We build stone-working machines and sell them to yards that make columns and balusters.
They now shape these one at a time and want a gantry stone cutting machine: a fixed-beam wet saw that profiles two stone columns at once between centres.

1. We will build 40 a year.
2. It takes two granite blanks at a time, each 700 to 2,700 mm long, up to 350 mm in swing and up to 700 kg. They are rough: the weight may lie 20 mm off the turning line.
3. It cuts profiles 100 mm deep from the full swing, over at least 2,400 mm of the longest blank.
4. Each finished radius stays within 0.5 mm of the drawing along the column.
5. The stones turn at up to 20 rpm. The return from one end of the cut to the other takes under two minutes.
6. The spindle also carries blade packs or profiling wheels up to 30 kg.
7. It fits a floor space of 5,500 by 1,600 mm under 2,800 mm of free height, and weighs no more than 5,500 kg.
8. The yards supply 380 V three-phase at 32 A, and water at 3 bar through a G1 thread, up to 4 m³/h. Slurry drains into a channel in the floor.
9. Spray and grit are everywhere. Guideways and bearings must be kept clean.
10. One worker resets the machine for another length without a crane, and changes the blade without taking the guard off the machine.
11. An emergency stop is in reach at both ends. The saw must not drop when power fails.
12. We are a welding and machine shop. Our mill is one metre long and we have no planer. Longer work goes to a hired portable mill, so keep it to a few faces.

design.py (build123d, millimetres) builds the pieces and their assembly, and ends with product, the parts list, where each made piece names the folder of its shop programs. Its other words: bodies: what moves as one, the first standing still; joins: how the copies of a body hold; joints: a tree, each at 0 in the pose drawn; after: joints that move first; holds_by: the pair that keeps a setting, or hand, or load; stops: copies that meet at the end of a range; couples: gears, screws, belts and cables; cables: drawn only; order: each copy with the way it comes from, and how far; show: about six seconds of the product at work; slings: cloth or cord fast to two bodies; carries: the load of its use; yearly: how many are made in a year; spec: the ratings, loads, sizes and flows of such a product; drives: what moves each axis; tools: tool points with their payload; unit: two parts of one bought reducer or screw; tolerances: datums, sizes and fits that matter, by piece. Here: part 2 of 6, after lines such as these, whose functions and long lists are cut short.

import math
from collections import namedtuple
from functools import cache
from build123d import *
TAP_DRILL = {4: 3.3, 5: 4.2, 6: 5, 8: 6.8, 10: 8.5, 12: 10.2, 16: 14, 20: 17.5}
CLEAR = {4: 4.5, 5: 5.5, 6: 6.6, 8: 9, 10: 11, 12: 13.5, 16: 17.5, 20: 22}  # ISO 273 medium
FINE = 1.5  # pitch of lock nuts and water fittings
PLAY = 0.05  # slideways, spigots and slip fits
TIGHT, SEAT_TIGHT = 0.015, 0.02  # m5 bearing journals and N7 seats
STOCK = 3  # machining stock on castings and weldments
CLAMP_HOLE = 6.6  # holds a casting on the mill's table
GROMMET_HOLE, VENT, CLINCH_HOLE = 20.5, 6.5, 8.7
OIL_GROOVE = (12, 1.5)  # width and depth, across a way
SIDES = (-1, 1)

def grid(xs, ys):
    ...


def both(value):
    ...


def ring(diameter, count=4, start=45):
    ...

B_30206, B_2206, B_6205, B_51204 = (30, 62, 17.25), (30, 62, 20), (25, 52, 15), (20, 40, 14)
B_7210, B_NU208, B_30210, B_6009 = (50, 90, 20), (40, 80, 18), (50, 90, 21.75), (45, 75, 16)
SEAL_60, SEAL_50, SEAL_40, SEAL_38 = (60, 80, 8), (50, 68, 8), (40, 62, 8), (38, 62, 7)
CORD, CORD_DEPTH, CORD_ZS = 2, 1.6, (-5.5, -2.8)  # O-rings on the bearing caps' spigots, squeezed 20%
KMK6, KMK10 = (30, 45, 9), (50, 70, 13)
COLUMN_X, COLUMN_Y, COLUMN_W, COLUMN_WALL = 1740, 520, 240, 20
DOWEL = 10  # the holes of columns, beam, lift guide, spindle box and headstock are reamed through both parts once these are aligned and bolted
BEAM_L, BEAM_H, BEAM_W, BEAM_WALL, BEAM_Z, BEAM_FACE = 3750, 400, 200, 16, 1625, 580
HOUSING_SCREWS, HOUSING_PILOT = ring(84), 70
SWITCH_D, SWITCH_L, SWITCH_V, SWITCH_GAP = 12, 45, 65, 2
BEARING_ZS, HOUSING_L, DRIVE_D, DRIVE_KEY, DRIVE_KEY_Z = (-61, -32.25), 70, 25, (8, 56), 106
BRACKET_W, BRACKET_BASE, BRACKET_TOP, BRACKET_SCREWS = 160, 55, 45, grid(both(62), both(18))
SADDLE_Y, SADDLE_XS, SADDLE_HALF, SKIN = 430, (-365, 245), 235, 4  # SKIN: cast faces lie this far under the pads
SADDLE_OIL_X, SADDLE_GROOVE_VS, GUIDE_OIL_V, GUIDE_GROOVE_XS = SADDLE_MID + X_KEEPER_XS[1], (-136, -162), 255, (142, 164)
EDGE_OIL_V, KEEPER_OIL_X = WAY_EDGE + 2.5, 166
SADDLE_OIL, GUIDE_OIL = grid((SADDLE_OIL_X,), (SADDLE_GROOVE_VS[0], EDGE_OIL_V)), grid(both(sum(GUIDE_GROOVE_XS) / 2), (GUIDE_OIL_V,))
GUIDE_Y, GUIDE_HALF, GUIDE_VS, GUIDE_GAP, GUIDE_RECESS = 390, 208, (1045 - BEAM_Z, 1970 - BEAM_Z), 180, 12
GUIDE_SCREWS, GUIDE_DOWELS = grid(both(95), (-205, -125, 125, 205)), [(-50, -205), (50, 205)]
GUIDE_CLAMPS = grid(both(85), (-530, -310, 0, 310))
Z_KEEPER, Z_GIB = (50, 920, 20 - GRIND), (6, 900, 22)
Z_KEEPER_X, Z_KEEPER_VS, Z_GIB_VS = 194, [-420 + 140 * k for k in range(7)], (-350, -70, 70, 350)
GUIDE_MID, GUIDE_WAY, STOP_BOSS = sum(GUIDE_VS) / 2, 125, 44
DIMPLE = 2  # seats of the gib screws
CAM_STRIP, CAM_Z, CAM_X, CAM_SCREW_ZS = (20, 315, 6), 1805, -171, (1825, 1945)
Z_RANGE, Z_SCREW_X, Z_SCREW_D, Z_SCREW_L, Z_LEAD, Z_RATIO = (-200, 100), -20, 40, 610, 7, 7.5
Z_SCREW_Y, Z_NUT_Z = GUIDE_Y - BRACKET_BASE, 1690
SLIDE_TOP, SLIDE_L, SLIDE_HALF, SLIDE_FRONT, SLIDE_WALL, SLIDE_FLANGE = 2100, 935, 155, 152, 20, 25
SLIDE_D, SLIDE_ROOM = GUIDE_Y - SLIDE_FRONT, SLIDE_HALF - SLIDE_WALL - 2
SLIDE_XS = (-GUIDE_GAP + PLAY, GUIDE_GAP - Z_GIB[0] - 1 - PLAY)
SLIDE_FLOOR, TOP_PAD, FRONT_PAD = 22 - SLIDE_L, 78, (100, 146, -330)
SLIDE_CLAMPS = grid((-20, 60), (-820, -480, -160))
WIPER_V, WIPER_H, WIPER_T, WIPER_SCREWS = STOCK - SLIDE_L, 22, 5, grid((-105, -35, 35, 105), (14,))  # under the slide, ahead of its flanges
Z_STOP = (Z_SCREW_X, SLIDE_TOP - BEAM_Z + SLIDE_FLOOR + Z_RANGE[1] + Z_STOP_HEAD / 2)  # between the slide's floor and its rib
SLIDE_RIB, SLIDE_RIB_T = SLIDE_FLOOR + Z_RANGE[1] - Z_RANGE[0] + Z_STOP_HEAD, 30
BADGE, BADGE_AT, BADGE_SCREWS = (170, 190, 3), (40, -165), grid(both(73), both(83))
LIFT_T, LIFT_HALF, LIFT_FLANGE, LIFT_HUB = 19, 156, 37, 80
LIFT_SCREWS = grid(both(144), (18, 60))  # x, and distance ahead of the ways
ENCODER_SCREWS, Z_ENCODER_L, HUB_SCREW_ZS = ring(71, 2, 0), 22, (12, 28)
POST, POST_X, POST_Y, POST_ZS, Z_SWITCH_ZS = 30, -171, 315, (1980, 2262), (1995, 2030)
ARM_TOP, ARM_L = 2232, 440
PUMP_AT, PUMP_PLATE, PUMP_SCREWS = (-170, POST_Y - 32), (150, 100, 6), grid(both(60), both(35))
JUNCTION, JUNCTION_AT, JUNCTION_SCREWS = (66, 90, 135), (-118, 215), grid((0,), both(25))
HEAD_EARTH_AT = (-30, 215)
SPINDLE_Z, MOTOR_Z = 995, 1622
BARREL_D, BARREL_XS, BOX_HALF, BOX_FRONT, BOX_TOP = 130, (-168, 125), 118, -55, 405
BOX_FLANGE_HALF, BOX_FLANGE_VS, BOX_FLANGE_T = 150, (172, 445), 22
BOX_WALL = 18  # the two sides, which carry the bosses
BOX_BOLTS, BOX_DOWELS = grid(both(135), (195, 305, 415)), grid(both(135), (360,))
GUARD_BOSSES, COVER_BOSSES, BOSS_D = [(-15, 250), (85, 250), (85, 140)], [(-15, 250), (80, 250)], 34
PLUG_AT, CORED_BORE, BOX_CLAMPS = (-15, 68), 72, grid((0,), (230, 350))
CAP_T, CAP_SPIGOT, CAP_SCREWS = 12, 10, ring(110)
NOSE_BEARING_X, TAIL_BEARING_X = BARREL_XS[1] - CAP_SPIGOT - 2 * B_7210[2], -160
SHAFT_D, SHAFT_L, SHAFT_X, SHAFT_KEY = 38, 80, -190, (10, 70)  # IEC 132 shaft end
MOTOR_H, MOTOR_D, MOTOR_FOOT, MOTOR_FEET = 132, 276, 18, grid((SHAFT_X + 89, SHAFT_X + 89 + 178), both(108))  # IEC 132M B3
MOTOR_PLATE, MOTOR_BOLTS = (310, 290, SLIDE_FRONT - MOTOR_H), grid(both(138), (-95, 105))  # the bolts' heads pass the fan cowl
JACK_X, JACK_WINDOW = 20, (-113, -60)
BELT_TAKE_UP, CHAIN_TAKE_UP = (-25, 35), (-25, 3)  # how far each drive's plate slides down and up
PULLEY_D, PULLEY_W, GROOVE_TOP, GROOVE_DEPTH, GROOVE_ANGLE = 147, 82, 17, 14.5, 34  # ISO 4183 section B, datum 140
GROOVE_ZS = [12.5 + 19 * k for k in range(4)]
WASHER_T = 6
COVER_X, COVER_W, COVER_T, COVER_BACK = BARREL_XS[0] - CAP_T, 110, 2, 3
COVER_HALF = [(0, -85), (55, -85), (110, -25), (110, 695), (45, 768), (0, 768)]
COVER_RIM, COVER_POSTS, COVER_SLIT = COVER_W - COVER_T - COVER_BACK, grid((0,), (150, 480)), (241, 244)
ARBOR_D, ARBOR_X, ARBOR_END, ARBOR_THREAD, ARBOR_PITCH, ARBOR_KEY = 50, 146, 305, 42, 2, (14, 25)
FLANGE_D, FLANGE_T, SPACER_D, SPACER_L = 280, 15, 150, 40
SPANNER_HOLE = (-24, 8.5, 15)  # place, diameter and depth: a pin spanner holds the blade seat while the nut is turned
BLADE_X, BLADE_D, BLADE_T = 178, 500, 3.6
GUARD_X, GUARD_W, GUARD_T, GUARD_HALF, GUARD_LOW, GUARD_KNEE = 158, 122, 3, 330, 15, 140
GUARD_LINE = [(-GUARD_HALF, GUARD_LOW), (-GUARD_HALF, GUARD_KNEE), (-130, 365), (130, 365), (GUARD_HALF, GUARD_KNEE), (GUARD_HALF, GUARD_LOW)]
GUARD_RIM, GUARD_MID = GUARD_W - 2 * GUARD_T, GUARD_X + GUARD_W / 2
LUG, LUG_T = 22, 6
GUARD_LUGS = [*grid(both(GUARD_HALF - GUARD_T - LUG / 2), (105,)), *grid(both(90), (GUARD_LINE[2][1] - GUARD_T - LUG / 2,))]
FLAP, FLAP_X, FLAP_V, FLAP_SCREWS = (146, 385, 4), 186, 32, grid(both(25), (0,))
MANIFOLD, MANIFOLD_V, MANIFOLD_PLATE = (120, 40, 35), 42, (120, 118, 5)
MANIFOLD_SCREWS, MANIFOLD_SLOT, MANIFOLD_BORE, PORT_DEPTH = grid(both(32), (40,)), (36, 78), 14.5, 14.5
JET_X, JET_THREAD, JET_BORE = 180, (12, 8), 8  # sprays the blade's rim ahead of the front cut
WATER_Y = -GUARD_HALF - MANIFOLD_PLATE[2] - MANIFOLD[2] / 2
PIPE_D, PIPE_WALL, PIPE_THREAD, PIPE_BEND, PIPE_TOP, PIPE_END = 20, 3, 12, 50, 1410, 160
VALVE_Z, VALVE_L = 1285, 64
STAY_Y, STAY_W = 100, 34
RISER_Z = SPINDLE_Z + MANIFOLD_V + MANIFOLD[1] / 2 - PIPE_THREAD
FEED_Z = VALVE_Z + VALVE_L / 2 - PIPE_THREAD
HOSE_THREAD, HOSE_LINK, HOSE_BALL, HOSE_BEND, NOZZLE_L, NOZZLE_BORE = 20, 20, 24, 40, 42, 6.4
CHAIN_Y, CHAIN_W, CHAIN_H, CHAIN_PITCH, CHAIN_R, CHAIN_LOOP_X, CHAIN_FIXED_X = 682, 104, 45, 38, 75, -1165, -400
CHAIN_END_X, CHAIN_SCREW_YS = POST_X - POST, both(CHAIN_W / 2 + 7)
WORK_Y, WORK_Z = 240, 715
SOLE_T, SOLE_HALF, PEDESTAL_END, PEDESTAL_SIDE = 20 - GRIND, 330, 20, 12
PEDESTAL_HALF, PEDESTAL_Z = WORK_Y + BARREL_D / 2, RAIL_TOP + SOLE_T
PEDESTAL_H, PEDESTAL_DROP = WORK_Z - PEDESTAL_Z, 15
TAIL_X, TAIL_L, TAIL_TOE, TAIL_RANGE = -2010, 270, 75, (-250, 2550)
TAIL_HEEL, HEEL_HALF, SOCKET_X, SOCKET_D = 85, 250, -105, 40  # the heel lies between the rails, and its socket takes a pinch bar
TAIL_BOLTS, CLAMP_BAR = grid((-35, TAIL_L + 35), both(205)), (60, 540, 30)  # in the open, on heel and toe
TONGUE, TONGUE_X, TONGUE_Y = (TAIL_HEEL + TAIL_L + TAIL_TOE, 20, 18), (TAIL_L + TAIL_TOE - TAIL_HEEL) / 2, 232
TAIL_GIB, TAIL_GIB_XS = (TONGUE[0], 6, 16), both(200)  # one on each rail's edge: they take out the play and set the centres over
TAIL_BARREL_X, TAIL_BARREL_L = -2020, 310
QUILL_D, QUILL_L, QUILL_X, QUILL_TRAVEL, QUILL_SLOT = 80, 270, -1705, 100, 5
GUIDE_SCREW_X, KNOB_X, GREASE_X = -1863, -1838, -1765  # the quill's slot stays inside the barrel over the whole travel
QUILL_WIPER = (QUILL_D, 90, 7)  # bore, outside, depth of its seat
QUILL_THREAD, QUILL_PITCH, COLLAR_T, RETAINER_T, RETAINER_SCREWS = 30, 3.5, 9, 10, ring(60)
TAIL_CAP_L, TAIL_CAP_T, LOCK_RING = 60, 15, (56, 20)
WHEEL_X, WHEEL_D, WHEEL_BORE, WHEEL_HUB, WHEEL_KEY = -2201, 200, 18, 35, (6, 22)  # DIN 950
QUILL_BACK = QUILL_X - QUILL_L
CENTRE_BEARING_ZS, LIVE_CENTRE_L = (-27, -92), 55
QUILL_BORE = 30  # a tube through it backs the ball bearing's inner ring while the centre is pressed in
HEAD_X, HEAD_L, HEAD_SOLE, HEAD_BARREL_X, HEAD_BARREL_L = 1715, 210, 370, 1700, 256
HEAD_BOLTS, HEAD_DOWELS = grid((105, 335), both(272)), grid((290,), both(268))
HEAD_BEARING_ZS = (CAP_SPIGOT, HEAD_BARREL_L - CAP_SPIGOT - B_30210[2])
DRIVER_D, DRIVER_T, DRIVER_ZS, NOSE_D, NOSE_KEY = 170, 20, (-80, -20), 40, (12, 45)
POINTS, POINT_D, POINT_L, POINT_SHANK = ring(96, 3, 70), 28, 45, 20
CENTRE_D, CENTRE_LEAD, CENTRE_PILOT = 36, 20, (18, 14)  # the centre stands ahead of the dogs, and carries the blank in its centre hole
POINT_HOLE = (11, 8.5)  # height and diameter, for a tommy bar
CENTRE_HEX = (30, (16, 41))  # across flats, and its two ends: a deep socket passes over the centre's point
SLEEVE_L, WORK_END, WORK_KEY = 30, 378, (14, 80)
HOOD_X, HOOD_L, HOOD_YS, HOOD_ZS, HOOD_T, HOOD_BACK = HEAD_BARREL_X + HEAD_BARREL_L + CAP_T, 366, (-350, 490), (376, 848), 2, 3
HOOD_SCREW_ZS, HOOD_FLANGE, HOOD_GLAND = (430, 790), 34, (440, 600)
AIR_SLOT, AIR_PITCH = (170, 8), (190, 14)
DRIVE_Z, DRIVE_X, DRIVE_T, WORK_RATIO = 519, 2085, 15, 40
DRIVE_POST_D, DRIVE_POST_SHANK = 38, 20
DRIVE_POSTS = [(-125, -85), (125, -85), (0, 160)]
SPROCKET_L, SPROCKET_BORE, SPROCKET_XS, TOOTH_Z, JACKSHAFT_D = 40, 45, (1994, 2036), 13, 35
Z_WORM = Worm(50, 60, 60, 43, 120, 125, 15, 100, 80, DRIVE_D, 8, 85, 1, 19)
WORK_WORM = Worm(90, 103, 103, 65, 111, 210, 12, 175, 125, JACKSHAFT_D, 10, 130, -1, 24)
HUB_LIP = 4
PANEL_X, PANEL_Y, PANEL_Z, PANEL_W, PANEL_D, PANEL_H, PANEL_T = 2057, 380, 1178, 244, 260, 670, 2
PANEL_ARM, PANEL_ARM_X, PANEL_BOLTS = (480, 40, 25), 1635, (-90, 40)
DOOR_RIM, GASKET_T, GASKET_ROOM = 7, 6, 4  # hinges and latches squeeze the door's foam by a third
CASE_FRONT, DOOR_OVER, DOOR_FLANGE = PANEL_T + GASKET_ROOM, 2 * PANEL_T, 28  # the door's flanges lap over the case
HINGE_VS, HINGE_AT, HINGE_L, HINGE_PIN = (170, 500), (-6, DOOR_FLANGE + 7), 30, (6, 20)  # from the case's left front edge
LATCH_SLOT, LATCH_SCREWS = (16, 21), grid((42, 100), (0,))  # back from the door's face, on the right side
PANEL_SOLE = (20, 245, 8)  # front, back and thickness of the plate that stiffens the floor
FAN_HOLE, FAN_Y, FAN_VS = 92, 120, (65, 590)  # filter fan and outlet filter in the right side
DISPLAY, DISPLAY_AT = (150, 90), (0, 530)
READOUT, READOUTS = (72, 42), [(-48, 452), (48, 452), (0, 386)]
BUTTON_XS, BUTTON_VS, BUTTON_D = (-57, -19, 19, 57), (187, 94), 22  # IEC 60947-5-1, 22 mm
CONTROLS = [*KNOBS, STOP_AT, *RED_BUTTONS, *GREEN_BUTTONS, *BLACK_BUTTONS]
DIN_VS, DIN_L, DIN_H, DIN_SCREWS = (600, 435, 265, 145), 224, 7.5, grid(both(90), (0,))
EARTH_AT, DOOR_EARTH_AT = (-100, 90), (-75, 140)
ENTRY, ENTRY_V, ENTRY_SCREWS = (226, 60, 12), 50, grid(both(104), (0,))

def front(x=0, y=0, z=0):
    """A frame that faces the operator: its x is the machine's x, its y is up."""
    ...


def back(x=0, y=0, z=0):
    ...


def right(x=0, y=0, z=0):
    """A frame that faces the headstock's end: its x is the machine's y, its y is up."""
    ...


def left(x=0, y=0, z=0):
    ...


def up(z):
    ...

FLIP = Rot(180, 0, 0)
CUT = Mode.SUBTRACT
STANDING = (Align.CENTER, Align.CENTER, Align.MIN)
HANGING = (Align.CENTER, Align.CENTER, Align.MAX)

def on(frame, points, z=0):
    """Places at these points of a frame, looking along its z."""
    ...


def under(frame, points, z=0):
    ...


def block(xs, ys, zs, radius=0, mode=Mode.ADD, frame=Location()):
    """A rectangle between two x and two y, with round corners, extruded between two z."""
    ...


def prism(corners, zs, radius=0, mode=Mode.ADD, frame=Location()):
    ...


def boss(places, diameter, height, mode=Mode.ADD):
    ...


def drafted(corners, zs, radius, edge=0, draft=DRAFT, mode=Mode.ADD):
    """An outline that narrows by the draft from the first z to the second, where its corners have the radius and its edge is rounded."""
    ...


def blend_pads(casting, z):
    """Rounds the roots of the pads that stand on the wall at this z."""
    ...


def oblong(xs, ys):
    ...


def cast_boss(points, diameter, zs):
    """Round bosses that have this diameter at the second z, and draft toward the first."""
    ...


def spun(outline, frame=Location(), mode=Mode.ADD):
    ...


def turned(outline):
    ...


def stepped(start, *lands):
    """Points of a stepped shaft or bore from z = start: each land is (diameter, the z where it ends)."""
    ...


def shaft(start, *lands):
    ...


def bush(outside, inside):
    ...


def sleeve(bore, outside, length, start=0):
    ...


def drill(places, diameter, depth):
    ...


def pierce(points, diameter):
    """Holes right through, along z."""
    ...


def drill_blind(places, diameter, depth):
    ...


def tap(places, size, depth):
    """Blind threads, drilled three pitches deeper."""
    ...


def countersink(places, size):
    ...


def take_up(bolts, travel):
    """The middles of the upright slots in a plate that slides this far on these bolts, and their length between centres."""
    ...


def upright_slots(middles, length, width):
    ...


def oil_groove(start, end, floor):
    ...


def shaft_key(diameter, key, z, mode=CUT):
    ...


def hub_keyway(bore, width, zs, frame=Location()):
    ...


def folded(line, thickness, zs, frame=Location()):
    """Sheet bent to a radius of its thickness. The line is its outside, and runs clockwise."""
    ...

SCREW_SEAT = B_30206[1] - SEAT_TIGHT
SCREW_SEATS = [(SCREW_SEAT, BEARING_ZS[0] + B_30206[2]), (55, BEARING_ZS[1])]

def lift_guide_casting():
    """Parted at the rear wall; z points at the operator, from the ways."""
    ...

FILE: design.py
Z_BRACKET_HOLES = [(Z_SCREW_X + x, Z_NUT_Z - BEAM_Z + v) for x, v in BRACKET_SCREWS]
LEDGE = SLIDE_FLANGE + PLAY
Z_SWITCH_Y = GUIDE_Y - LEDGE - Z_KEEPER[2] - CAM_STRIP[2] - SWITCH_GAP


def make_lift_guide():
    rear = GUIDE_Y - SADDLE_Y
    with BuildPart() as guide:
        add(lift_guide_casting())
        block(both(GUIDE_HALF + 2), (GUIDE_VS[0] - 1, GUIDE_VS[1]), (rear, LEDGE), mode=Mode.INTERSECT)
        block(both(GUIDE_GAP), GUIDE_VS, (0, LEDGE), mode=CUT)
        pierce(GUIDE_CLAMPS, CLAMP_HOLE)
        for side in SIDES:
            oil_groove(*[(side * x, GUIDE_OIL_V) for x in GUIDE_GROOVE_XS], -OIL_GROOVE[1])
        pierce(GUIDE_OIL, TAP_DRILL[8])
        drill(under(up(rear + SKIN), GUIDE_OIL), 8, 12)
        pierce([*GUIDE_SCREWS, *Z_BRACKET_HOLES], CLEAR[12])
        drill(on(up(0), GUIDE_SCREWS), 20, GUIDE_RECESS + 3)
        drill(under(up(rear), Z_BRACKET_HOLES), 20, 15)
        pierce(GUIDE_DOWELS, DOWEL)
        pierce([Z_STOP], 16)
        tap(on(Pos(0, GUIDE_MID, LEDGE), grid(both(Z_KEEPER_X), Z_KEEPER_VS)), 10, 24)
        gib_holes = [right(GUIDE_HALF + 1, GUIDE_MID + v, LEDGE / 2) for v in Z_GIB_VS]
        drill(gib_holes, 10, GUIDE_HALF + 1 - GUIDE_GAP)
        drill(gib_holes, 22, 3)
    return guide.part


def slide_keeper(side, cam_holes=()):
    """The right one is mounted end for end."""
    width, length, thickness = Z_KEEPER
    oil_v = side * (GUIDE_MID - GUIDE_OIL_V)
    port = [left(Z_KEEPER_X - GUIDE_HALF, oil_v, thickness / 2)]
    with BuildPart() as keeper:
        block((Z_KEEPER_X - GUIDE_HALF, Z_KEEPER_X - GUIDE_HALF + width), both(length / 2), (0, thickness))
        countersink(on(up(thickness), grid((0,), Z_KEEPER_VS)), 10)
        drill_blind(port, TAP_DRILL[8], GUIDE_HALF - KEEPER_OIL_X + 2)
        drill(port, 8, 12)
        drill_blind(under(up(0), [(Z_KEEPER_X - KEEPER_OIL_X, oil_v)]), 3, thickness / 2)
        for z in cam_holes:
            pierce([(CAM_X + Z_KEEPER_X, z - BEAM_Z - GUIDE_MID)], 5)
    return keeper.part


def make_left_slide_keeper():
    return slide_keeper(-1, CAM_SCREW_ZS)


def make_right_slide_keeper():
    return slide_keeper(1)


def make_slide_gib():
    with BuildPart() as gib:
        Box(*Z_GIB)
        drill([right(Z_GIB[0] / 2, v, 0) for v in Z_GIB_VS], 10.2, DIMPLE)
    return gib.part


def make_limit_cam():
    """Both lift switches see this strip; each runs off one of its ends 10 mm before the stop."""
    with BuildPart() as cam:
        block(both(CAM_STRIP[0] / 2), (0, CAM_STRIP[1]), (0, CAM_STRIP[2]), 2)
        countersink(on(up(CAM_STRIP[2]), [(0, z - CAM_Z) for z in CAM_SCREW_ZS]), 5)
    return cam.part


# ================================================================ slide
@cache
def slide_pattern():
    """The outside as cast, parted behind the flanges; z points at the operator, from the ways, and y = 0 is the top."""
    with BuildPart() as pattern:
        drafted(oblong(both(SLIDE_HALF + 1), (-SLIDE_L, -1)), (-STOCK, SLIDE_D - SKIN), 6, 4, 1)
        drafted(oblong((SLIDE_XS[0] - STOCK, SLIDE_XS[1] + STOCK), (10 - SLIDE_L, -12)), (-STOCK, SLIDE_FLANGE + STOCK), 6)
        drafted(oblong(both(SLIDE_HALF - 0.5), (-30, STOCK + 1)), (-STOCK, TOP_PAD), 3)
        for side in SIDES:
            drafted(oblong((side * FRONT_PAD[0], side * FRONT_PAD[1]), (10 - SLIDE_L, FRONT_PAD[2])), (SLIDE_D - SKIN, SLIDE_D + STOCK), 8, draft=10)
        blend_pads(pattern, SLIDE_D - SKIN)
    return pattern.part


@cache
def slide_room():
    """The two cored rooms, above and below the rib that meets the stop."""
    with BuildPart() as room:
        for ys in ((SLIDE_FLOOR, SLIDE_RIB), (SLIDE_RIB + SLIDE_RIB_T, 40)):
            block(both(SLIDE_ROOM), ys, (-30, SLIDE_D - 2 * SKIN - SLIDE_WALL))
        fillet(room.edges(), 20)
        block(both(110), (SLIDE_RIB - 25, SLIDE_RIB + SLIDE_RIB_T + 25), (-20, 3))
    return room.part


def make_slide():
    box = Pos(0, SPINDLE_Z - SLIDE_TOP, SLIDE_D)
    with BuildPart() as slide:
        add(slide_pattern())
        add(slide_room(), mode=CUT)
        block(SLIDE_XS, (-SLIDE_L - 1, 0), (PLAY, SLIDE_D), mode=Mode.INTERSECT)
        for side in SIDES:
            block((side * (SLIDE_HALF + 1.5), side * GUIDE_HALF), (-SLIDE_L, 0), (SLIDE_FLANGE, SLIDE_FLANGE + 10), mode=CUT)
        pierce(SLIDE_CLAMPS, CLAMP_HOLE)
        tap([*on(box, BOX_BOLTS), *on(Pos(0, MOTOR_Z - SLIDE_TOP, SLIDE_D), MOTOR_BOLTS)], 12, 24)
        drill_blind(on(box, BOX_DOWELS), DOWEL - 0.2, 24)
        drill(on(box, BOX_DOWELS), DOWEL, 20)
        tap(on(Pos(*BADGE_AT, SLIDE_D - SKIN), BADGE_SCREWS), 5, 11)
        tap([back(x, 0, z) for x, z in LIFT_SCREWS], 10, 24)
        block(both(GUIDE_HALF), (-SLIDE_L - 1, WIPER_V), (0, WIPER_H + 1), mode=CUT)
        tap(on(front(0, WIPER_V), WIPER_SCREWS), 5, 9)
    return slide.part


def make_name_plate():
    with BuildPart() as plate:
        block(both(BADGE[0] / 2), both(BADGE[1] / 2), (0, BADGE[2]), 4)
        pierce(BADGE_SCREWS, CLEAR[5])
    return plate.part


def make_lift_plate():
    """Its origin is on the lift screw."""
    xs, nose = (-LIFT_HALF - Z_SCREW_X, LIFT_HALF - Z_SCREW_X), SLIDE_FRONT + SKIN - Z_SCREW_Y
    with BuildPart() as plate:
        block(xs, (nose, BRACKET_BASE - 2), (0, LIFT_T), 8)
        pierce([(0, 0)], LIFT_HUB)
        pierce(ring(Z_WORM.bolts), CLEAR[8])
        pierce([(x - Z_SCREW_X, BRACKET_BASE - ahead) for x, ahead in LIFT_SCREWS], CLEAR[10])
        pierce(on(Pos(JUNCTION_AT[0] - Z_SCREW_X, JUNCTION_AT[1] - Z_SCREW_Y), JUNCTION_SCREWS), CLEAR[6])
        pierce([(HEAD_EARTH_AT[0] - Z_SCREW_X, HEAD_EARTH_AT[1] - Z_SCREW_Y)], 6)
    return plate.part


LIFT_HOUSING = bush(stepped(-HOUSING_L, (LIFT_HUB - PLAY, -LIFT_FLANGE), (Z_WORM.flange, 0), (HOUSING_PILOT - PLAY, 4)),
                    stepped(-HOUSING_L, *SCREW_SEATS, (SCREW_SEAT, 4)))


def make_lift_housing():
    with BuildPart() as housing:
        turned(LIFT_HOUSING)
        pierce(ring(Z_WORM.bolts), CLEAR[8])
        tap(under(up(-HOUSING_L), ENCODER_SCREWS), 4, 10)
    return housing.part


def make_post():
    with BuildPart() as post:
        Box(POST, POST, POST_ZS[1] - POST_ZS[0], align=STANDING)
        drill([front(0, -POST / 2, z - POST_ZS[0]) for z in Z_SWITCH_ZS], SWITCH_D, POST)
    return post.part


def make_chain_arm():
    with BuildPart() as arm:
        block(both(POST / 2), (-POST / 2, ARM_L), (-POST, 0))
        tap(on(Pos(0, CHAIN_Y - POST_Y), grid((0,), CHAIN_SCREW_YS)), 6, 14)
    return arm.part


def make_pump_plate():
    with BuildPart() as plate:
        block(both(PUMP_PLATE[0] / 2), both(PUMP_PLATE[1] / 2), (0, PUMP_PLATE[2]), 8)
        pierce(PUMP_SCREWS, CLEAR[6])
    return plate.part


# ================================================================ saw head
@cache
def spindle_box_pattern():
    """The outside as cast, parted at the pulley side's wall; z runs along the spindle and x toward the slide."""
    parting = -BOX_HALF
    body = [(BOX_FRONT, 0), (-BOX_FRONT, 0), (132, 110), (132, BOX_TOP), (BOX_FRONT, BOX_TOP)]
    flange = oblong((SLIDE_FRONT - BOX_FLANGE_T - 7, SLIDE_FRONT + 6), BOX_FLANGE_VS)
    with BuildPart() as pattern:
        drafted(body, (parting, BOX_HALF), 22, 8, 1)
        for side in SIDES:
            drafted(flange, (parting, side * BOX_FLANGE_HALF), 5, draft=1)
        spun([(0, BARREL_XS[0] - STOCK), (BARREL_D + 6, BARREL_XS[0] - STOCK), (BARREL_D + 8, parting), (BARREL_D - 1, BARREL_XS[1] + STOCK), (0, BARREL_XS[1] + STOCK)])
        cast_boss(GUARD_BOSSES, BOSS_D, (BOX_HALF, GUARD_X + STOCK))
        cast_boss(COVER_BOSSES, BOSS_D, (parting, COVER_X - STOCK))
    return pattern.part


@cache
def spindle_box_rooms():
    """The cored hollow behind the front wall, and the cored bore with its grease chamber."""
    with BuildPart() as hollow:
        prism([(-35, 108), (104, 108), (110, 192), (190, 192), (190, 384), (-35, 384)], both(BOX_HALF - BOX_WALL), 14)
        fillet(hollow.faces().filter_by(Axis.Z).edges(), 8)
        block((SLIDE_FRONT - SKIN, 190), (BOX_FLANGE_VS[0] - 2, BOX_FLANGE_VS[1] + 2), both(FRONT_PAD[0] + 2))  # relief between the flange's two seats
    with BuildPart() as bore:
        prism([(-30, 0), (30, 0), (88, 88), (-30, 88)], (-98, 45))
        fillet(bore.edges(), 10)
        spun([(0, BARREL_XS[0] - 10), (CORED_BORE, BARREL_XS[0] - 10), (CORED_BORE, -135), (88, -125), (88, 52), (CORED_BORE, 62),
              (CORED_BORE, BARREL_XS[1] + 10), (0, BARREL_XS[1] + 10)])
    return hollow.part, bore.part


PLUG_SEAT, NUT_ROOM = BOX_FRONT + 4, (80, 72)
NOSE_SEAT, TAIL_SEAT = (B_7210[1], BARREL_XS[1] - NOSE_BEARING_X), (B_NU208[1] - SEAT_TIGHT, TAIL_BEARING_X + B_NU208[2] - BARREL_XS[0])


def make_spindle_box():
    with BuildPart() as box:
        add(spindle_box_pattern())
        add(spindle_box_rooms(), mode=CUT)
        block((-100, SLIDE_FRONT), (-100, 500), (COVER_X, GUARD_X), mode=Mode.INTERSECT)
        boss([up(BARREL_XS[1]), up(BARREL_XS[0]) * FLIP], BARREL_D + 20, 10, CUT)
        drill([up(BARREL_XS[0]) * FLIP], *TAIL_SEAT)
        drill([up(BARREL_XS[1])], *NUT_ROOM)
        drill([up(BARREL_XS[1])], *NOSE_SEAT)
        chamfer([e for e in box.edges().filter_by(GeomType.CIRCLE) if e.radius < 50 and round(e.arc_center.Z, 3) in BARREL_XS], 1)
        tap([*on(up(BARREL_XS[1]), CAP_SCREWS), *under(up(BARREL_XS[0]), CAP_SCREWS)], 6, 16)
        tap([*on(up(GUARD_X), GUARD_BOSSES), *under(up(COVER_X), COVER_BOSSES)], 8, 20)
        drill([right(SLIDE_FRONT, v, x) for x, v in BOX_BOLTS], CLEAR[12], BOX_FLANGE_T)
        drill([right(SLIDE_FRONT, v, x) for x, v in BOX_DOWELS], DOWEL, BOX_FLANGE_T + 10)
        boss([left(SLIDE_FRONT - BOX_FLANGE_T, v, x) for x, v in BOX_BOLTS], 22, 10, CUT)
        drill([left(BOX_FRONT, v, x) for x, v in BOX_CLAMPS], CLAMP_HOLE, 25)
        plug = left(PLUG_SEAT, PLUG_AT[1], PLUG_AT[0])
        boss([plug], 22, 10, CUT)
        drill([plug], 12, 25)
    return box.part


SAW_LOCK_X = NOSE_BEARING_X - KMK10[2]
SAW_SPINDLE = shaft(SHAFT_X - SHAFT_L, (SHAFT_D - 0.02, SHAFT_X + 2), (B_NU208[0] + TIGHT, TAIL_BEARING_X + B_NU208[2]), (47, SAW_LOCK_X - 6),
                    (KMK10[0], NOSE_BEARING_X - 2), (47, NOSE_BEARING_X + 2), (B_7210[0] + TIGHT, BARREL_XS[1] - CAP_SPIGOT), (SEAL_60[0], ARBOR_X),
                    (ARBOR_D - 0.02, ARBOR_END - 32), (38, ARBOR_END - 27), (ARBOR_THREAD, ARBOR_END))
ARBOR_KEY_X = (ARBOR_X + BLADE_X) / 2


def make_saw_spindle():
    with BuildPart() as spindle:
        turned(SAW_SPINDLE)
        shaft_key(SHAFT_D, SHAFT_KEY, SHAFT_X - SHAFT_L / 2)
        shaft_key(ARBOR_D, ARBOR_KEY, ARBOR_KEY_X)
        tap([up(SHAFT_X - SHAFT_L) * FLIP], 12, 26)
    return spindle.part


def cap_outline(bore, spigot, seal):
    return bush(stepped(-spigot, (bore - PLAY, CORD_ZS[0]), (bore - 2 * CORD_DEPTH, CORD_ZS[1]), (bore - PLAY, 0), (BARREL_D - 2, CAP_T)),
                stepped(-spigot, (bore - 10, 0), (seal[0] + 4, CAP_T - seal[2]), (seal[1], CAP_T)))


BEARING_CAP, PULLEY_CAP = cap_outline(B_7210[1], CAP_SPIGOT, SEAL_60), cap_outline(B_NU208[1], TAIL_BEARING_X - BARREL_XS[0], SEAL_50)


def make_bearing_cap():
    with BuildPart() as cap:
        turned(BEARING_CAP)
        pierce(CAP_SCREWS, CLEAR[6])
    return cap.part


def make_pulley_cap():
    with BuildPart() as cap:
        turned(PULLEY_CAP)
        pierce(CAP_SCREWS, CLEAR[6])
    return cap.part


PULLEY_SLEEVE = sleeve(B_NU208[0] + PLAY, SEAL_50[0], TAIL_BEARING_X - SHAFT_X)


def make_pulley_sleeve():
    with BuildPart() as spacer:
        turned(PULLEY_SLEEVE)
    return spacer.part


def vee(z, depth):
    """One B-section groove or belt, as (diameter, z)."""
    top, low = GROOVE_TOP / 2, GROOVE_TOP / 2 - depth * math.tan(math.radians(GROOVE_ANGLE / 2))
    return [(PULLEY_D, z - top), (PULLEY_D - 2 * depth, z - low), (PULLEY_D - 2 * depth, z + low), (PULLEY_D, z + top)]


PULLEY = bush([(PULLEY_D, 0), *[p for z in GROOVE_ZS for p in vee(z, GROOVE_DEPTH)], (PULLEY_D, PULLEY_W)], stepped(0, (SHAFT_D, PULLEY_W)))


def make_pulley():
    with BuildPart() as pulley:
        turned(PULLEY)
        hub_keyway(SHAFT_D, SHAFT_KEY[0], (0, PULLEY_W))
    return pulley.part


def make_end_washer():
    with BuildPart() as washer:
        Cylinder(27, WASHER_T, align=STANDING)
        Hole(CLEAR[12] / 2)
    return washer.part


# Both flanges are relieved, so that they grip the blade at their rims.
# The seat's skirt runs 1 mm outside the bearing cap, and flings the slurry off the seal.
SKIRT_Z = BARREL_XS[1] + 3 - BLADE_X
BLADE_SEAT = bush([*stepped(SKIRT_Z, (SPACER_D, -FLANGE_T)), (FLANGE_D, -9), (FLANGE_D, 0)],
                  stepped(SKIRT_Z, (BARREL_D, ARBOR_X - BLADE_X), (ARBOR_D, -1), (FLANGE_D - 50, 0)))
PRESSURE_DISC = bush([(FLANGE_D, 0), (FLANGE_D, 9), (SPACER_D, FLANGE_T)], stepped(0, (FLANGE_D - 50, 1), (ARBOR_D, FLANGE_T)))
ARBOR_SPACER = sleeve(ARBOR_D + 0.1, SPACER_D - 2, SPACER_L)


def make_blade_seat():
    with BuildPart() as seat:
        turned(BLADE_SEAT)
        hub_keyway(ARBOR_D, ARBOR_KEY[0], (ARBOR_X - BLADE_X, 0))
        drill_blind([front(0, -SPACER_D / 2, SPANNER_HOLE[0])], *SPANNER_HOLE[1:])
    return seat.part


def make_pressure_disc():
    with BuildPart() as disc:
        turned(PRESSURE_DISC)
    return disc.part


def make_arbor_spacer():
    with BuildPart() as spacer:
        turned(ARBOR_SPACER)
    return spacer.part


MOTOR_SLOTS = [take_up(MOTOR_BOLTS, BELT_TAKE_UP), ([(JACK_X, sum(JACK_WINDOW) / 2)], JACK_WINDOW[1] - JACK_WINDOW[0])]


def make_motor_plate():
    """The fifth slot makes room for the jack screw's end."""
    width, height, thickness = MOTOR_PLATE
    with BuildPart() as plate:
        with BuildSketch():
            RectangleRounded(width, height, 10)
            for slots in MOTOR_SLOTS:
                upright_slots(*slots, CLEAR[12])
        extrude(amount=thickness)
        pierce(MOTOR_FEET, 10)
        drill([front(JACK_X, -height / 2, thickness / 2)], 10, height / 2 + JACK_WINDOW[0])
    return plate.part


COVER_OUTLINE = [*COVER_HALF[1:-1], *[(-u, v) for u, v in reversed(COVER_HALF[1:-1])]]


def make_belt_cover_back():
    with BuildPart() as plate:
        with BuildSketch() as outline:
            Polygon(*COVER_OUTLINE, align=None)
            fillet(outline.vertices(), 2 * COVER_T)
            Circle(SEAL_50[1] / 2 + 2, mode=CUT)
            upright_slots([(0, MOTOR_Z - SPINDLE_Z + sum(BELT_TAKE_UP) / 2)], BELT_TAKE_UP[1] - BELT_TAKE_UP[0], 92)
        extrude(amount=-COVER_BACK)
        pierce(CAP_SCREWS, CLEAR[6])
        pierce([*COVER_BOSSES, *COVER_POSTS], CLEAR[8])
    return plate.part


def make_belt_cover_rim():
    with BuildPart() as rim:
        folded(COVER_HALF[::-1], COVER_T, both(COVER_RIM / 2))
        block((0, COVER_HALF[2][0]), COVER_SLIT, (3 - COVER_RIM / 2, 2), mode=CUT)
    return rim.part


def make_belt_cover_face():
    with BuildPart() as plate:
        prism(COVER_OUTLINE, (0, COVER_T), 2 * COVER_T)
        pierce(COVER_POSTS, CLEAR[8])
    return plate.part


def make_cover_post():
    with BuildPart() as post:
        with BuildSketch():
            RegularPolygon(8, 6, major_radius=False)
        extrude(amount=COVER_RIM / 2, both=True)
        tap([up(COVER_RIM / 2), up(-COVER_RIM / 2) * FLIP], 8, 18)
    return post.part


def guard_side(points, size):
    with BuildPart() as plate:
        with BuildSketch() as outline:
            Polygon(*reversed(GUARD_LINE), align=None)
            fillet(outline.vertices().filter_by(lambda corner: corner.Y > GUARD_LOW + 1), 2 * GUARD_T)
            Circle(SPACER_D / 2 + 5, mode=CUT)
        extrude(amount=GUARD_T)
        pierce(points, CLEAR[size])
    return plate.part


def make_guard_back():
    return guard_side(GUARD_BOSSES, 8)


def make_guard_door():
    return guard_side(GUARD_LUGS, 6)


def make_guard_rim():
    with BuildPart() as rim:
        folded(GUARD_LINE, GUARD_T, both(GUARD_RIM / 2))
        drill([right(GUARD_HALF, FLAP_V, x) for x, _ in FLAP_SCREWS], CLINCH_HOLE, GUARD_T)
        drill([left(-GUARD_HALF, MANIFOLD_V + v, x) for x, v in MANIFOLD_SCREWS], CLINCH_HOLE, GUARD_T)
        block(both(19), both(8), (-GUARD_T, 0), 6, CUT, left(-GUARD_HALF, MANIFOLD_V, JET_X - GUARD_MID))  # lets the rim jet in
    return rim.part


def make_lug():
    with BuildPart() as lug:
        Box(LUG, LUG, LUG_T, align=HANGING)
        Hole(3)
    return lug.part


def make_pipe_stay():
    """It stands on the guard's roof, and takes the hose's pull off the pipe's threads."""
    with BuildPart() as stay:
        with BuildSketch() as outline:
            Polygon(*oblong(both(STAY_W / 2), (SPINDLE_Z + GUARD_LINE[2][1] - PIPE_TOP, STAY_W / 2)), align=None)
            fillet(outline.vertices().group_by(Axis.Y)[-1], 15)
            Circle(PIPE_D / 2 + 0.5, mode=CUT)
        extrude(amount=LUG_T)
    return stay.part


def make_splash_flap():
    with BuildPart() as flap:
        block([FLAP_X - GUARD_MID + x for x in both(FLAP[0] / 2)], (15 - FLAP[1], 15), (-FLAP[2], 0), 3)
        pierce(FLAP_SCREWS, CLEAR[6])
    return flap.part


def make_flap_strip():
    with BuildPart() as strip:
        block(both(39), both(12), (-GUARD_T, 0), 3)
        pierce(FLAP_SCREWS, CLEAR[6])
    return strip.part


def make_manifold_plate():
    width, height, thickness = MANIFOLD_PLATE
    with BuildPart() as plate:
        block(both(width / 2), (GUARD_LOW - MANIFOLD_V, GUARD_LOW - MANIFOLD_V + height), (0, thickness), 4)
        with BuildSketch():
            with Locations(*[(x, sum(MANIFOLD_SLOT) / 2) for x, _ in MANIFOLD_SCREWS]):
                SlotCenterToCenter(MANIFOLD_SLOT[1] - MANIFOLD_SLOT[0], CLEAR[6], rotation=90)
        extrude(amount=thickness, mode=CUT)
        pierce([(JET_X - GUARD_MID, 0)], 24)
    return plate.part


def make_water_manifold():
    with BuildPart() as manifold:
        Box(*MANIFOLD)
        drill([right(MANIFOLD[0] / 2)], MANIFOLD_BORE, MANIFOLD[0])
        ports = [right(MANIFOLD[0] / 2), left(-MANIFOLD[0] / 2)]
        drill_blind(ports, HOSE_THREAD - FINE, PORT_DEPTH + 3 * FINE)
        drill(ports, HOSE_THREAD, PORT_DEPTH)
        drill_blind([back(0, MANIFOLD[1] / 2)], PIPE_D - FINE, MANIFOLD[1] / 2)
        drill([back(0, MANIFOLD[1] / 2)], PIPE_D, PIPE_THREAD + 2.5)
        jet = [Pos(JET_X - GUARD_MID, 0, -MANIFOLD[2] / 2) * FLIP]
        drill_blind(jet, JET_THREAD[0] - FINE, MANIFOLD[2] / 2 + 2.5)
        drill(jet, JET_THREAD[0], MANIFOLD[2] / 2)
    return manifold.part


RISER_L = VALVE_Z - VALVE_L / 2 + PIPE_THREAD - RISER_Z


def make_water_riser():
    with BuildPart() as pipe:
        spun(sleeve(PIPE_D - 2 * PIPE_WALL, PIPE_D, RISER_L))
    return pipe.part


def make_water_pipe():
    with BuildPart() as pipe:
        with BuildLine(Plane.YZ):
            FilletPolyline((0, 0), (0, PIPE_TOP - FEED_Z), (PIPE_END - WATER_Y, PIPE_TOP - FEED_Z), radius=PIPE_BEND)
        with BuildSketch():
            Circle(PIPE_D / 2)
            Circle(PIPE_D / 2 - PIPE_WALL, mode=CUT)
        sweep()
    return pipe.part

# ================================================================ pedestals
def pedestal_end(window=False, posts=False):
    """An end wall, with a cradle for each barrel."""
    with BuildPart() as wall:
        block(both(WORK_Y), (0, PEDESTAL_H - PEDESTAL_DROP), (0, PEDESTAL_END))
        block(both(PEDESTAL_HALF), (0, PEDESTAL_H - 30), (0, PEDESTAL_END))
        pierce(grid(both(WORK_Y), (PEDESTAL_H,)), BARREL_D)
        if window:  # lets the torch in, and the spanner to the headstock's inner bolts
            block(both(260), (25, 165), (0, PEDESTAL_END), 30, CUT)
        if posts:
            pierce(on(Pos(0, DRIVE_Z - PEDESTAL_Z), DRIVE_POSTS), 16)
    return wall.part


def make_pedestal_face():
    return pedestal_end()


def make_tailstock_end():
    return pedestal_end(window=True)


def make_headstock_end():
    return pedestal_end(window=True, posts=True)


def pedestal_top(length):
    with BuildPart() as top:
        block((PEDESTAL_END, length - PEDESTAL_END), both(WORK_Y - BARREL_D / 2 + 1), (-PEDESTAL_SIDE, 0))
    return top.part


def make_tailstock_top():
    return pedestal_top(TAIL_L)


def make_headstock_top():
    return pedestal_top(HEAD_L)


def make_tailstock_side():
    with BuildPart() as wall:
        block((0, TAIL_L), (0, PEDESTAL_H), both(PEDESTAL_SIDE / 2))
    return wall.part


def make_headstock_side():
    with BuildPart() as wall:
        prism([(0, 0), (HEAD_SOLE, 0), (HEAD_SOLE, 15), (300, 75), (285, 150), (HEAD_L, 165), (HEAD_L, PEDESTAL_H), (0, PEDESTAL_H)], both(PEDESTAL_SIDE / 2))
    return wall.part


def make_tailstock_sole():
    half = [(0, HEEL_HALF), (-TAIL_HEEL, HEEL_HALF), (-TAIL_HEEL, 95), (SOCKET_X - SOCKET_D, 35)]
    with BuildPart() as sole:
        block((0, TAIL_L + TAIL_TOE), both(SOLE_HALF), (0, SOLE_T))
        prism([*half, *[(x, -y) for x, y in reversed(half)]], (0, SOLE_T))
        pierce([(SOCKET_X, 0)], SOCKET_D)
        pierce(TAIL_BOLTS, CLEAR[16])
    return sole.part


def make_headstock_sole():
    with BuildPart() as sole:
        block((0, HEAD_SOLE), both(SOLE_HALF), (0, SOLE_T))
        pierce(HEAD_BOLTS, CLEAR[16])
        pierce(HEAD_DOWELS, DOWEL)
    return sole.part


def make_sole_tongue():
    with BuildPart() as tongue:
        Box(*TONGUE)
        drill([front(x, -TONGUE[1] / 2, 0) for x in TAIL_GIB_XS], 8, TONGUE[1])
    return tongue.part


def make_tailstock_gib():
    with BuildPart() as gib:
        Box(*TAIL_GIB)
        drill([front(x, -TAIL_GIB[1] / 2, 0) for x in TAIL_GIB_XS], 8.2, DIMPLE)
    return gib.part


def make_clamp_bar():
    with BuildPart() as bar:
        Box(*CLAMP_BAR, align=HANGING)
        pierce([(0, y) for _, y in TAIL_BOLTS[:2]], 16)
    return bar.part


# ================================================================ quills
TAIL_BARREL = bush(stepped(0, (BARREL_D, TAIL_BARREL_L - 8), (112, TAIL_BARREL_L)),
                   stepped(0, (QUILL_D, TAIL_BARREL_L - QUILL_WIPER[2]), (QUILL_WIPER[1], TAIL_BARREL_L)))


def make_tailstock_barrel():
    with BuildPart() as barrel:
        turned(TAIL_BARREL)
        tap(under(up(0), CAP_SCREWS), 6, 16)
        drill([back(0, BARREL_D / 2, x - TAIL_BARREL_X) for x in (KNOB_X, GUIDE_SCREW_X)], 10, BARREL_D / 2)
        drill([back(0, BARREL_D / 2, GREASE_X - TAIL_BARREL_X)], 8, BARREL_D / 2)
    return barrel.part


QUILL_POCKET = COLLAR_T + B_51204[2] + 0.1
QUILL = [(0, QUILL_POCKET - QUILL_L), *stepped(QUILL_POCKET - QUILL_L, (B_51204[1] + 1, -QUILL_L)), *stepped(-QUILL_L, (QUILL_D - 0.04, 0)),
         *stepped(0, (B_30206[1] - SEAT_TIGHT, CENTRE_BEARING_ZS[0]), (B_6205[1] - SEAT_TIGHT, CENTRE_BEARING_ZS[1]), (40, -100)), (0, -100)]
QUILL_SLOT_ZS = (GUIDE_SCREW_X - QUILL_TRAVEL - QUILL_X, KNOB_X - QUILL_X)
QUILL_SLOT_W = 10.1


def make_quill():
    with BuildPart() as quill:
        turned(QUILL)
        pierce([(0, 0)], QUILL_BORE)
        with BuildSketch(Plane(back(0, QUILL_D / 2 - QUILL_SLOT, sum(QUILL_SLOT_ZS) / 2))):
            SlotCenterToCenter(QUILL_SLOT_ZS[1] - QUILL_SLOT_ZS[0], QUILL_SLOT_W, rotation=90)
        extrude(amount=QUILL_SLOT, mode=CUT)
        tap(under(up(-QUILL_L), RETAINER_SCREWS), 6, 14)
    return quill.part


def point_outline(diameter, tip):
    """A 60 degree point that ends in a small flat at z = tip."""
    return [(diameter, tip - (diameter - 2) / 2 * math.sqrt(3)), (2, tip), (0, tip)]


LIVE_CENTRE = [(0, CENTRE_BEARING_ZS[1]), *stepped(CENTRE_BEARING_ZS[1], (B_6205[0] + TIGHT, CENTRE_BEARING_ZS[1] + B_6205[2]),
               (29, CENTRE_BEARING_ZS[0]), (B_30206[0] + TIGHT, CENTRE_BEARING_ZS[0] + B_30206[2])),
               (SEAL_40[0], CENTRE_BEARING_ZS[0] + B_30206[2]), *point_outline(SEAL_40[0], LIVE_CENTRE_L)]


def make_live_centre():
    with BuildPart() as centre:
        turned(LIVE_CENTRE)
    return centre.part


WHEEL_SEAT = QUILL_BACK - WHEEL_X
QUILL_SCREW = shaft(-COLLAR_T - 8, (B_51204[0] - 0.02, -COLLAR_T), (B_51204[1], 0), (25, 20), (QUILL_THREAD, WHEEL_SEAT),
                    (WHEEL_BORE - 0.02, WHEEL_SEAT + WHEEL_HUB - 4), (9, WHEEL_SEAT + WHEEL_HUB - 0.5), (12, WHEEL_SEAT + WHEEL_HUB + 19))


def make_quill_screw():
    with BuildPart() as screw:
        turned(QUILL_SCREW)
        shaft_key(WHEEL_BORE, WHEEL_KEY, WHEEL_SEAT + WHEEL_HUB / 2)
    return screw.part


def make_quill_retainer():
    with BuildPart() as retainer:
        Cylinder(QUILL_D / 2 - 1, RETAINER_T, align=STANDING)
        Hole(QUILL_THREAD / 2 + 0.5)
        pierce(RETAINER_SCREWS, CLEAR[6])
    return retainer.part


TAIL_NUT_L = 36
TAIL_CAP = bush([*stepped(-8, (QUILL_D - PLAY, 0), (BARREL_D - 2, TAIL_CAP_T)), (88, TAIL_CAP_T), (54, TAIL_CAP_L)],
                stepped(-8, (34, TAIL_CAP_L - TAIL_NUT_L), (QUILL_THREAD, TAIL_CAP_L)))


def make_tailstock_cap():
    with BuildPart() as cap:
        turned(TAIL_CAP)
        pierce(CAP_SCREWS, CLEAR[6])
    return cap.part


LOCK_RING_OUTLINE = sleeve(QUILL_THREAD, *LOCK_RING)
LEVER_D, LEVER_L, LEVER_THREAD = 10, 85, 10


def make_lock_ring():
    with BuildPart() as lock:
        turned(LOCK_RING_OUTLINE)
        drill([right(LOCK_RING[0] / 2, 0, LOCK_RING[1] / 2)], LEVER_D, LOCK_RING[0] / 2)
    return lock.part


def make_lock_lever():
    with BuildPart() as lever:
        turned(shaft(0, (LEVER_D, LEVER_L)))
    return lever.part


# ================================================================ work spindles and their drive
HEAD_SEAT, HEAD_BORE = B_30210[1] - SEAT_TIGHT, 80
HEAD_BARREL = bush(stepped(0, (BARREL_D, HEAD_BARREL_L)),
                   stepped(0, (HEAD_SEAT, HEAD_BEARING_ZS[0] + B_30210[2]), (HEAD_BORE, HEAD_BEARING_ZS[1]), (HEAD_SEAT, HEAD_BARREL_L)))


def make_headstock_barrel():
    with BuildPart() as barrel:
        turned(HEAD_BARREL)
        tap([*under(up(0), CAP_SCREWS), *on(up(HEAD_BARREL_L), CAP_SCREWS)], 6, 16)
    return barrel.part


CENTRE_SHANK = CENTRE_PILOT[1] + POINT_SHANK
WORK_LOCK_Z = HEAD_BARREL_L - CAP_SPIGOT + SLEEVE_L
WORK_SPINDLE = shaft(DRIVER_ZS[0], (NOSE_D - 0.02, DRIVER_ZS[1]), (SEAL_60[0], CAP_SPIGOT), (B_30210[0] + TIGHT, WORK_LOCK_Z - 5),
                     (47, WORK_LOCK_Z - 1), (KMK10[0], WORK_LOCK_Z + 16), (SPROCKET_BORE - 0.02, WORK_END))
SPROCKET_KEY_X = (SPROCKET_XS[0] + SPROCKET_XS[1] + SPROCKET_L) / 2


def make_work_spindle():
    with BuildPart() as spindle:
        turned(WORK_SPINDLE)
        shaft_key(NOSE_D, NOSE_KEY, sum(DRIVER_ZS) / 2)
        shaft_key(SPROCKET_BORE, WORK_KEY, SPROCKET_KEY_X - HEAD_BARREL_X)
        tap([up(DRIVER_ZS[0]) * FLIP], 16, CENTRE_SHANK + 4)
        drill_blind([up(DRIVER_ZS[0]) * FLIP], CENTRE_PILOT[0], CENTRE_PILOT[1] + 2)
    return spindle.part


SEAL_SLEEVE = sleeve(B_30210[0] + PLAY, SEAL_60[0], SLEEVE_L)


def make_seal_sleeve():
    with BuildPart() as spacer:
        turned(SEAL_SLEEVE)
    return spacer.part


DRIVER_L, DRIVER_HUB = DRIVER_ZS[1] - DRIVER_ZS[0], 80
DRIVER = bush(stepped(0, (DRIVER_D, DRIVER_T), (DRIVER_HUB, DRIVER_L)), stepped(0, (NOSE_D, DRIVER_L)))


def make_driver_plate():
    with BuildPart() as driver:
        turned(DRIVER)
        hub_keyway(NOSE_D, NOSE_KEY[0], (0, DRIVER_L))
        pierce(POINTS, 16)
        drill([right(DRIVER_HUB / 2, 0, DRIVER_L / 2 + 5)], 8, DRIVER_HUB / 2)
    return driver.part


DRIVER_POINT = [(0, -POINT_SHANK), *stepped(-POINT_SHANK, (16, -4), (13, 0)), (POINT_D, 0), *point_outline(POINT_D, POINT_L)]


def make_driver_point():
    with BuildPart() as point:
        turned(DRIVER_POINT)
        drill([right(POINT_D / 2, 0, POINT_HOLE[0])], POINT_HOLE[1], POINT_D)
    return point.part


DRIVER_CENTRE = [(0, -CENTRE_SHANK), *stepped(-CENTRE_SHANK, (16, -CENTRE_PILOT[1] - 4), (13, -CENTRE_PILOT[1]), (CENTRE_PILOT[0] - 0.03, 0)),
                 (CENTRE_D, 0), *point_outline(CENTRE_D, POINT_L + CENTRE_LEAD)]


def make_driver_centre():
    with BuildPart() as centre:
        turned(DRIVER_CENTRE)
        for angle in range(0, 360, 60):
            block((CENTRE_HEX[0] / 2, CENTRE_D), both(CENTRE_D / 2), CENTRE_HEX[1], mode=CUT, frame=Rot(0, 0, angle))
    return centre.part


DRIVE_POST_L = DRIVE_X - HEAD_X - HEAD_L
DRIVE_POST = shaft(-DRIVE_POST_SHANK, (16, -4), (13, 0), (DRIVE_POST_D, DRIVE_POST_L))
DRIVE_POST_HOLE = (DRIVE_POST_L - 55, 8.5)  # height and diameter, for a tommy bar


def make_drive_post():
    with BuildPart() as post:
        turned(DRIVE_POST)
        tap([up(DRIVE_POST_L)], 16, 28)
        drill([right(DRIVE_POST_D / 2, 0, DRIVE_POST_HOLE[0])], DRIVE_POST_HOLE[1], DRIVE_POST_D)
    return post.part


JACK_SEAT = B_6009[1] - 0.01  # K7


def make_drive_plate():
    """The slots let the reducer down, which takes up 3% of stretch in both chains; the bearing in the middle takes their pull."""
    with BuildPart() as plate:
        with BuildSketch() as outline:
            Polygon((-155, -110), (155, -110), (155, 20), (40, 212), (-40, 212), (-155, 20), align=None)
            fillet(outline.vertices(), 15)
            Circle(JACK_SEAT / 2, mode=CUT)
            upright_slots(*take_up(DRIVE_POSTS, CHAIN_TAKE_UP), CLEAR[16])
        extrude(amount=DRIVE_T)
        pierce(ring(WORK_WORM.bolts), 10)
    return plate.part


def hub_ends(worm):
    return [worm.reach + z for z in both(worm.width + HUB_LIP)]


JACK_ZERO, JACK_HUB = DRIVE_X + DRIVE_T, hub_ends(WORK_WORM)
JACKSHAFT = shaft(SPROCKET_XS[0] - 2 - JACK_ZERO, (SPROCKET_BORE - 0.02, SPROCKET_XS[1] + SPROCKET_L - JACK_ZERO), (52, -DRIVE_T),
                  (B_6009[0] + TIGHT, B_6009[2] - DRIVE_T), (43, JACK_HUB[0]), (JACKSHAFT_D - 0.02, JACK_HUB[1] - 1))
JACK_KEYS = [(SPROCKET_BORE, WORK_KEY, SPROCKET_KEY_X - JACK_ZERO), (JACKSHAFT_D, SHAFT_KEY, WORK_WORM.reach)]


def make_jackshaft():
    with BuildPart() as jackshaft:
        turned(JACKSHAFT)
        for seat in JACK_KEYS:
            shaft_key(*seat)
        tap([up(JACK_HUB[1] - 1)], 12, 26)
    return jackshaft.part


HOOD_H = HOOD_ZS[1] - HOOD_ZS[0]
HOOD_INSIDE = (HOOD_YS[0] + HOOD_T, HOOD_YS[1] - HOOD_T)
HOOD_LINE = [(HOOD_YS[0], 0), (HOOD_YS[0], HOOD_H), (HOOD_YS[1], HOOD_H), (HOOD_YS[1], 0)]
HOOD_BACK_LINE = [(-HOOD_INSIDE[0], HOOD_FLANGE), (-HOOD_INSIDE[0], 0), (-HOOD_INSIDE[1], 0), (-HOOD_INSIDE[1], HOOD_FLANGE)]
HOOD_SCREWS = [face(y, z - HOOD_ZS[0], HOOD_FLANGE - 11) for face, y in zip((left, right), HOOD_YS) for z in HOOD_SCREW_ZS]


def make_hood_back():
    """z runs up the bends, and y along the machine."""
    with BuildPart() as plate:
        folded(HOOD_BACK_LINE, HOOD_BACK, (HOOD_T + 1, HOOD_H - 2 * HOOD_T - 1))
        spindles = [back(y, HOOD_BACK, WORK_Z - HOOD_ZS[0]) for y in both(WORK_Y)]
        drill(spindles, SEAL_60[1] + 4, HOOD_BACK)
        drill([place for spindle in spindles for place in on(spindle, CAP_SCREWS)], CLEAR[6], HOOD_BACK)
        drill(on(back(0, HOOD_BACK, DRIVE_Z - HOOD_ZS[0]), DRIVE_POSTS), 41, HOOD_BACK)
        drill([Rot(0, 0, 90) * right() * place for place in HOOD_SCREWS], CLINCH_HOLE, HOOD_T + HOOD_BACK)
        drill([back(-HOOD_GLAND[0], HOOD_BACK, HOOD_GLAND[1] - HOOD_ZS[0])], GROMMET_HOLE, HOOD_BACK)
    return plate.part


def air_slots(frame, columns, rows):
    with BuildSketch(Plane(frame)) as slots:
        with GridLocations(*AIR_PITCH, columns, rows):
            SlotOverall(*AIR_SLOT)
    extrude(slots.sketch, HOOD_T, mode=CUT)


def make_hood():
    with BuildPart() as hood:
        folded(HOOD_LINE, HOOD_T, (0, HOOD_L - HOOD_T))
        drill(HOOD_SCREWS, CLEAR[6], HOOD_T)
        air_slots(right(HOOD_INSIDE[1], DRIVE_Z + WORK_WORM.centres - HOOD_ZS[0], JACK_ZERO + WORK_WORM.reach - HOOD_X) * Rot(0, 0, 90), 1, 16)
    return hood.part


def make_hood_end():
    with BuildPart() as plate:
        block(HOOD_YS, (0, HOOD_H), (0, HOOD_T), 2 * HOOD_T)
        air_slots(Pos(sum(HOOD_YS) / 2, HOOD_H - 105), 4, 12)
    return plate.part


def make_hood_floor():
    with BuildPart() as plate:
        block((0, HOOD_L - HOOD_T), HOOD_INSIDE, (0, HOOD_T))
        air_slots(Pos(HOOD_L - 120, sum(HOOD_YS) / 2) * Rot(0, 0, 90), 4, 14)
    return plate.part


# ================================================================ control panel
PANEL_LINE = [(CASE_FRONT, PANEL_H), (PANEL_D, PANEL_H), (PANEL_D, 0), (CASE_FRONT, 0)]


def make_panel_case():
    """Floor, back and roof in one strip; z runs along the machine."""
    with BuildPart() as case:
        folded(PANEL_LINE, PANEL_T, both(PANEL_W / 2 - PANEL_T))
        drill([front(COLUMN_Y - PANEL_ARM[1] / 2 - PANEL_Y, 0, x) for x in PANEL_BOLTS], CLEAR[10], PANEL_T)
        drill([right(PANEL_D, v, x) for v in DIN_VS for x, _ in DIN_SCREWS], 5, PANEL_T)
        drill([right(PANEL_D, ENTRY_V, x) for x, _ in ENTRY_SCREWS], CLEAR[5], PANEL_T)
        drill([right(PANEL_D, EARTH_AT[1], EARTH_AT[0])], 6, PANEL_T)
        block(both(15), both(94), (-PANEL_T, 0), 5, CUT, right(PANEL_D, ENTRY_V))
    return case.part


def panel_side(vents=(), latches=()):
    with BuildPart() as plate:
        with BuildSketch() as outline:
            Polygon(*oblong((CASE_FRONT, PANEL_D), (0, PANEL_H)), align=None)
            fillet(outline.vertices().group_by(Axis.X)[-1], 2 * PANEL_T)
        extrude(amount=PANEL_T / 2, both=True)
        for v in vents:
            block(both(FAN_HOLE / 2), both(FAN_HOLE / 2), both(PANEL_T), mode=CUT, frame=Pos(FAN_Y, v))
        for v in latches:
            pierce(on(Pos(0, v), LATCH_SCREWS), CLINCH_HOLE)
    return plate.part


def make_panel_left_side():
    return panel_side()


def make_panel_right_side():
    return panel_side(FAN_VS, HINGE_VS)


def make_panel_sole():
    with BuildPart() as sole:
        block(both(PANEL_W / 2 - PANEL_T), PANEL_SOLE[:2], (0, PANEL_SOLE[2]))
        pierce(grid(PANEL_BOLTS, (COLUMN_Y - PANEL_ARM[1] / 2 - PANEL_Y,)), CLEAR[10])
    return sole.part


def door_rim(thickness):
    """A narrow frame round the case's mouth."""
    with BuildPart() as rim:
        for edge, mode in ((PANEL_T, Mode.ADD), (PANEL_T + DOOR_RIM, CUT)):
            block(both(PANEL_W / 2 - edge), (edge, PANEL_H - edge), (-thickness, 0), mode=mode)
    return rim.part


def make_door_frame():
    return door_rim(LUG_T)


def make_door_gasket():
    return door_rim(GASKET_T)


def panel_openings(gap):
    pierce(CONTROLS, BUTTON_D + 0.4)
    for (width, height), (x, v) in [(DISPLAY, DISPLAY_AT), *[(READOUT, at) for at in READOUTS]]:
        block(both(width / 2 - BEZEL + gap), both(height / 2 - BEZEL + gap), both(5), mode=CUT, frame=Pos(x, v))


BEZEL, BEZEL_GASKET = 4, 1  # the catches squeeze each display's gasket by a fifth


def make_panel_door():
    """A shallow tray; its flanges stop three thicknesses short of the corners."""
    with BuildPart() as door:
        for angle, across, along in ((0, PANEL_W, PANEL_H), (90, PANEL_H, PANEL_W)):
            half = across / 2 + DOOR_OVER
            folded([(-half, -DOOR_FLANGE), (-half, 0), (half, 0), (half, -DOOR_FLANGE)], PANEL_T, both(along / 2 - PANEL_T), Pos(0, PANEL_H / 2) * Rot(0, 0, angle) * front())
        panel_openings(0.2)
        pierce([DOOR_EARTH_AT], 6)
        for v in HINGE_VS:
            block((0, PANEL_W), (v - 8, v + 8), [-y for y in LATCH_SLOT], mode=CUT)
    return door.part
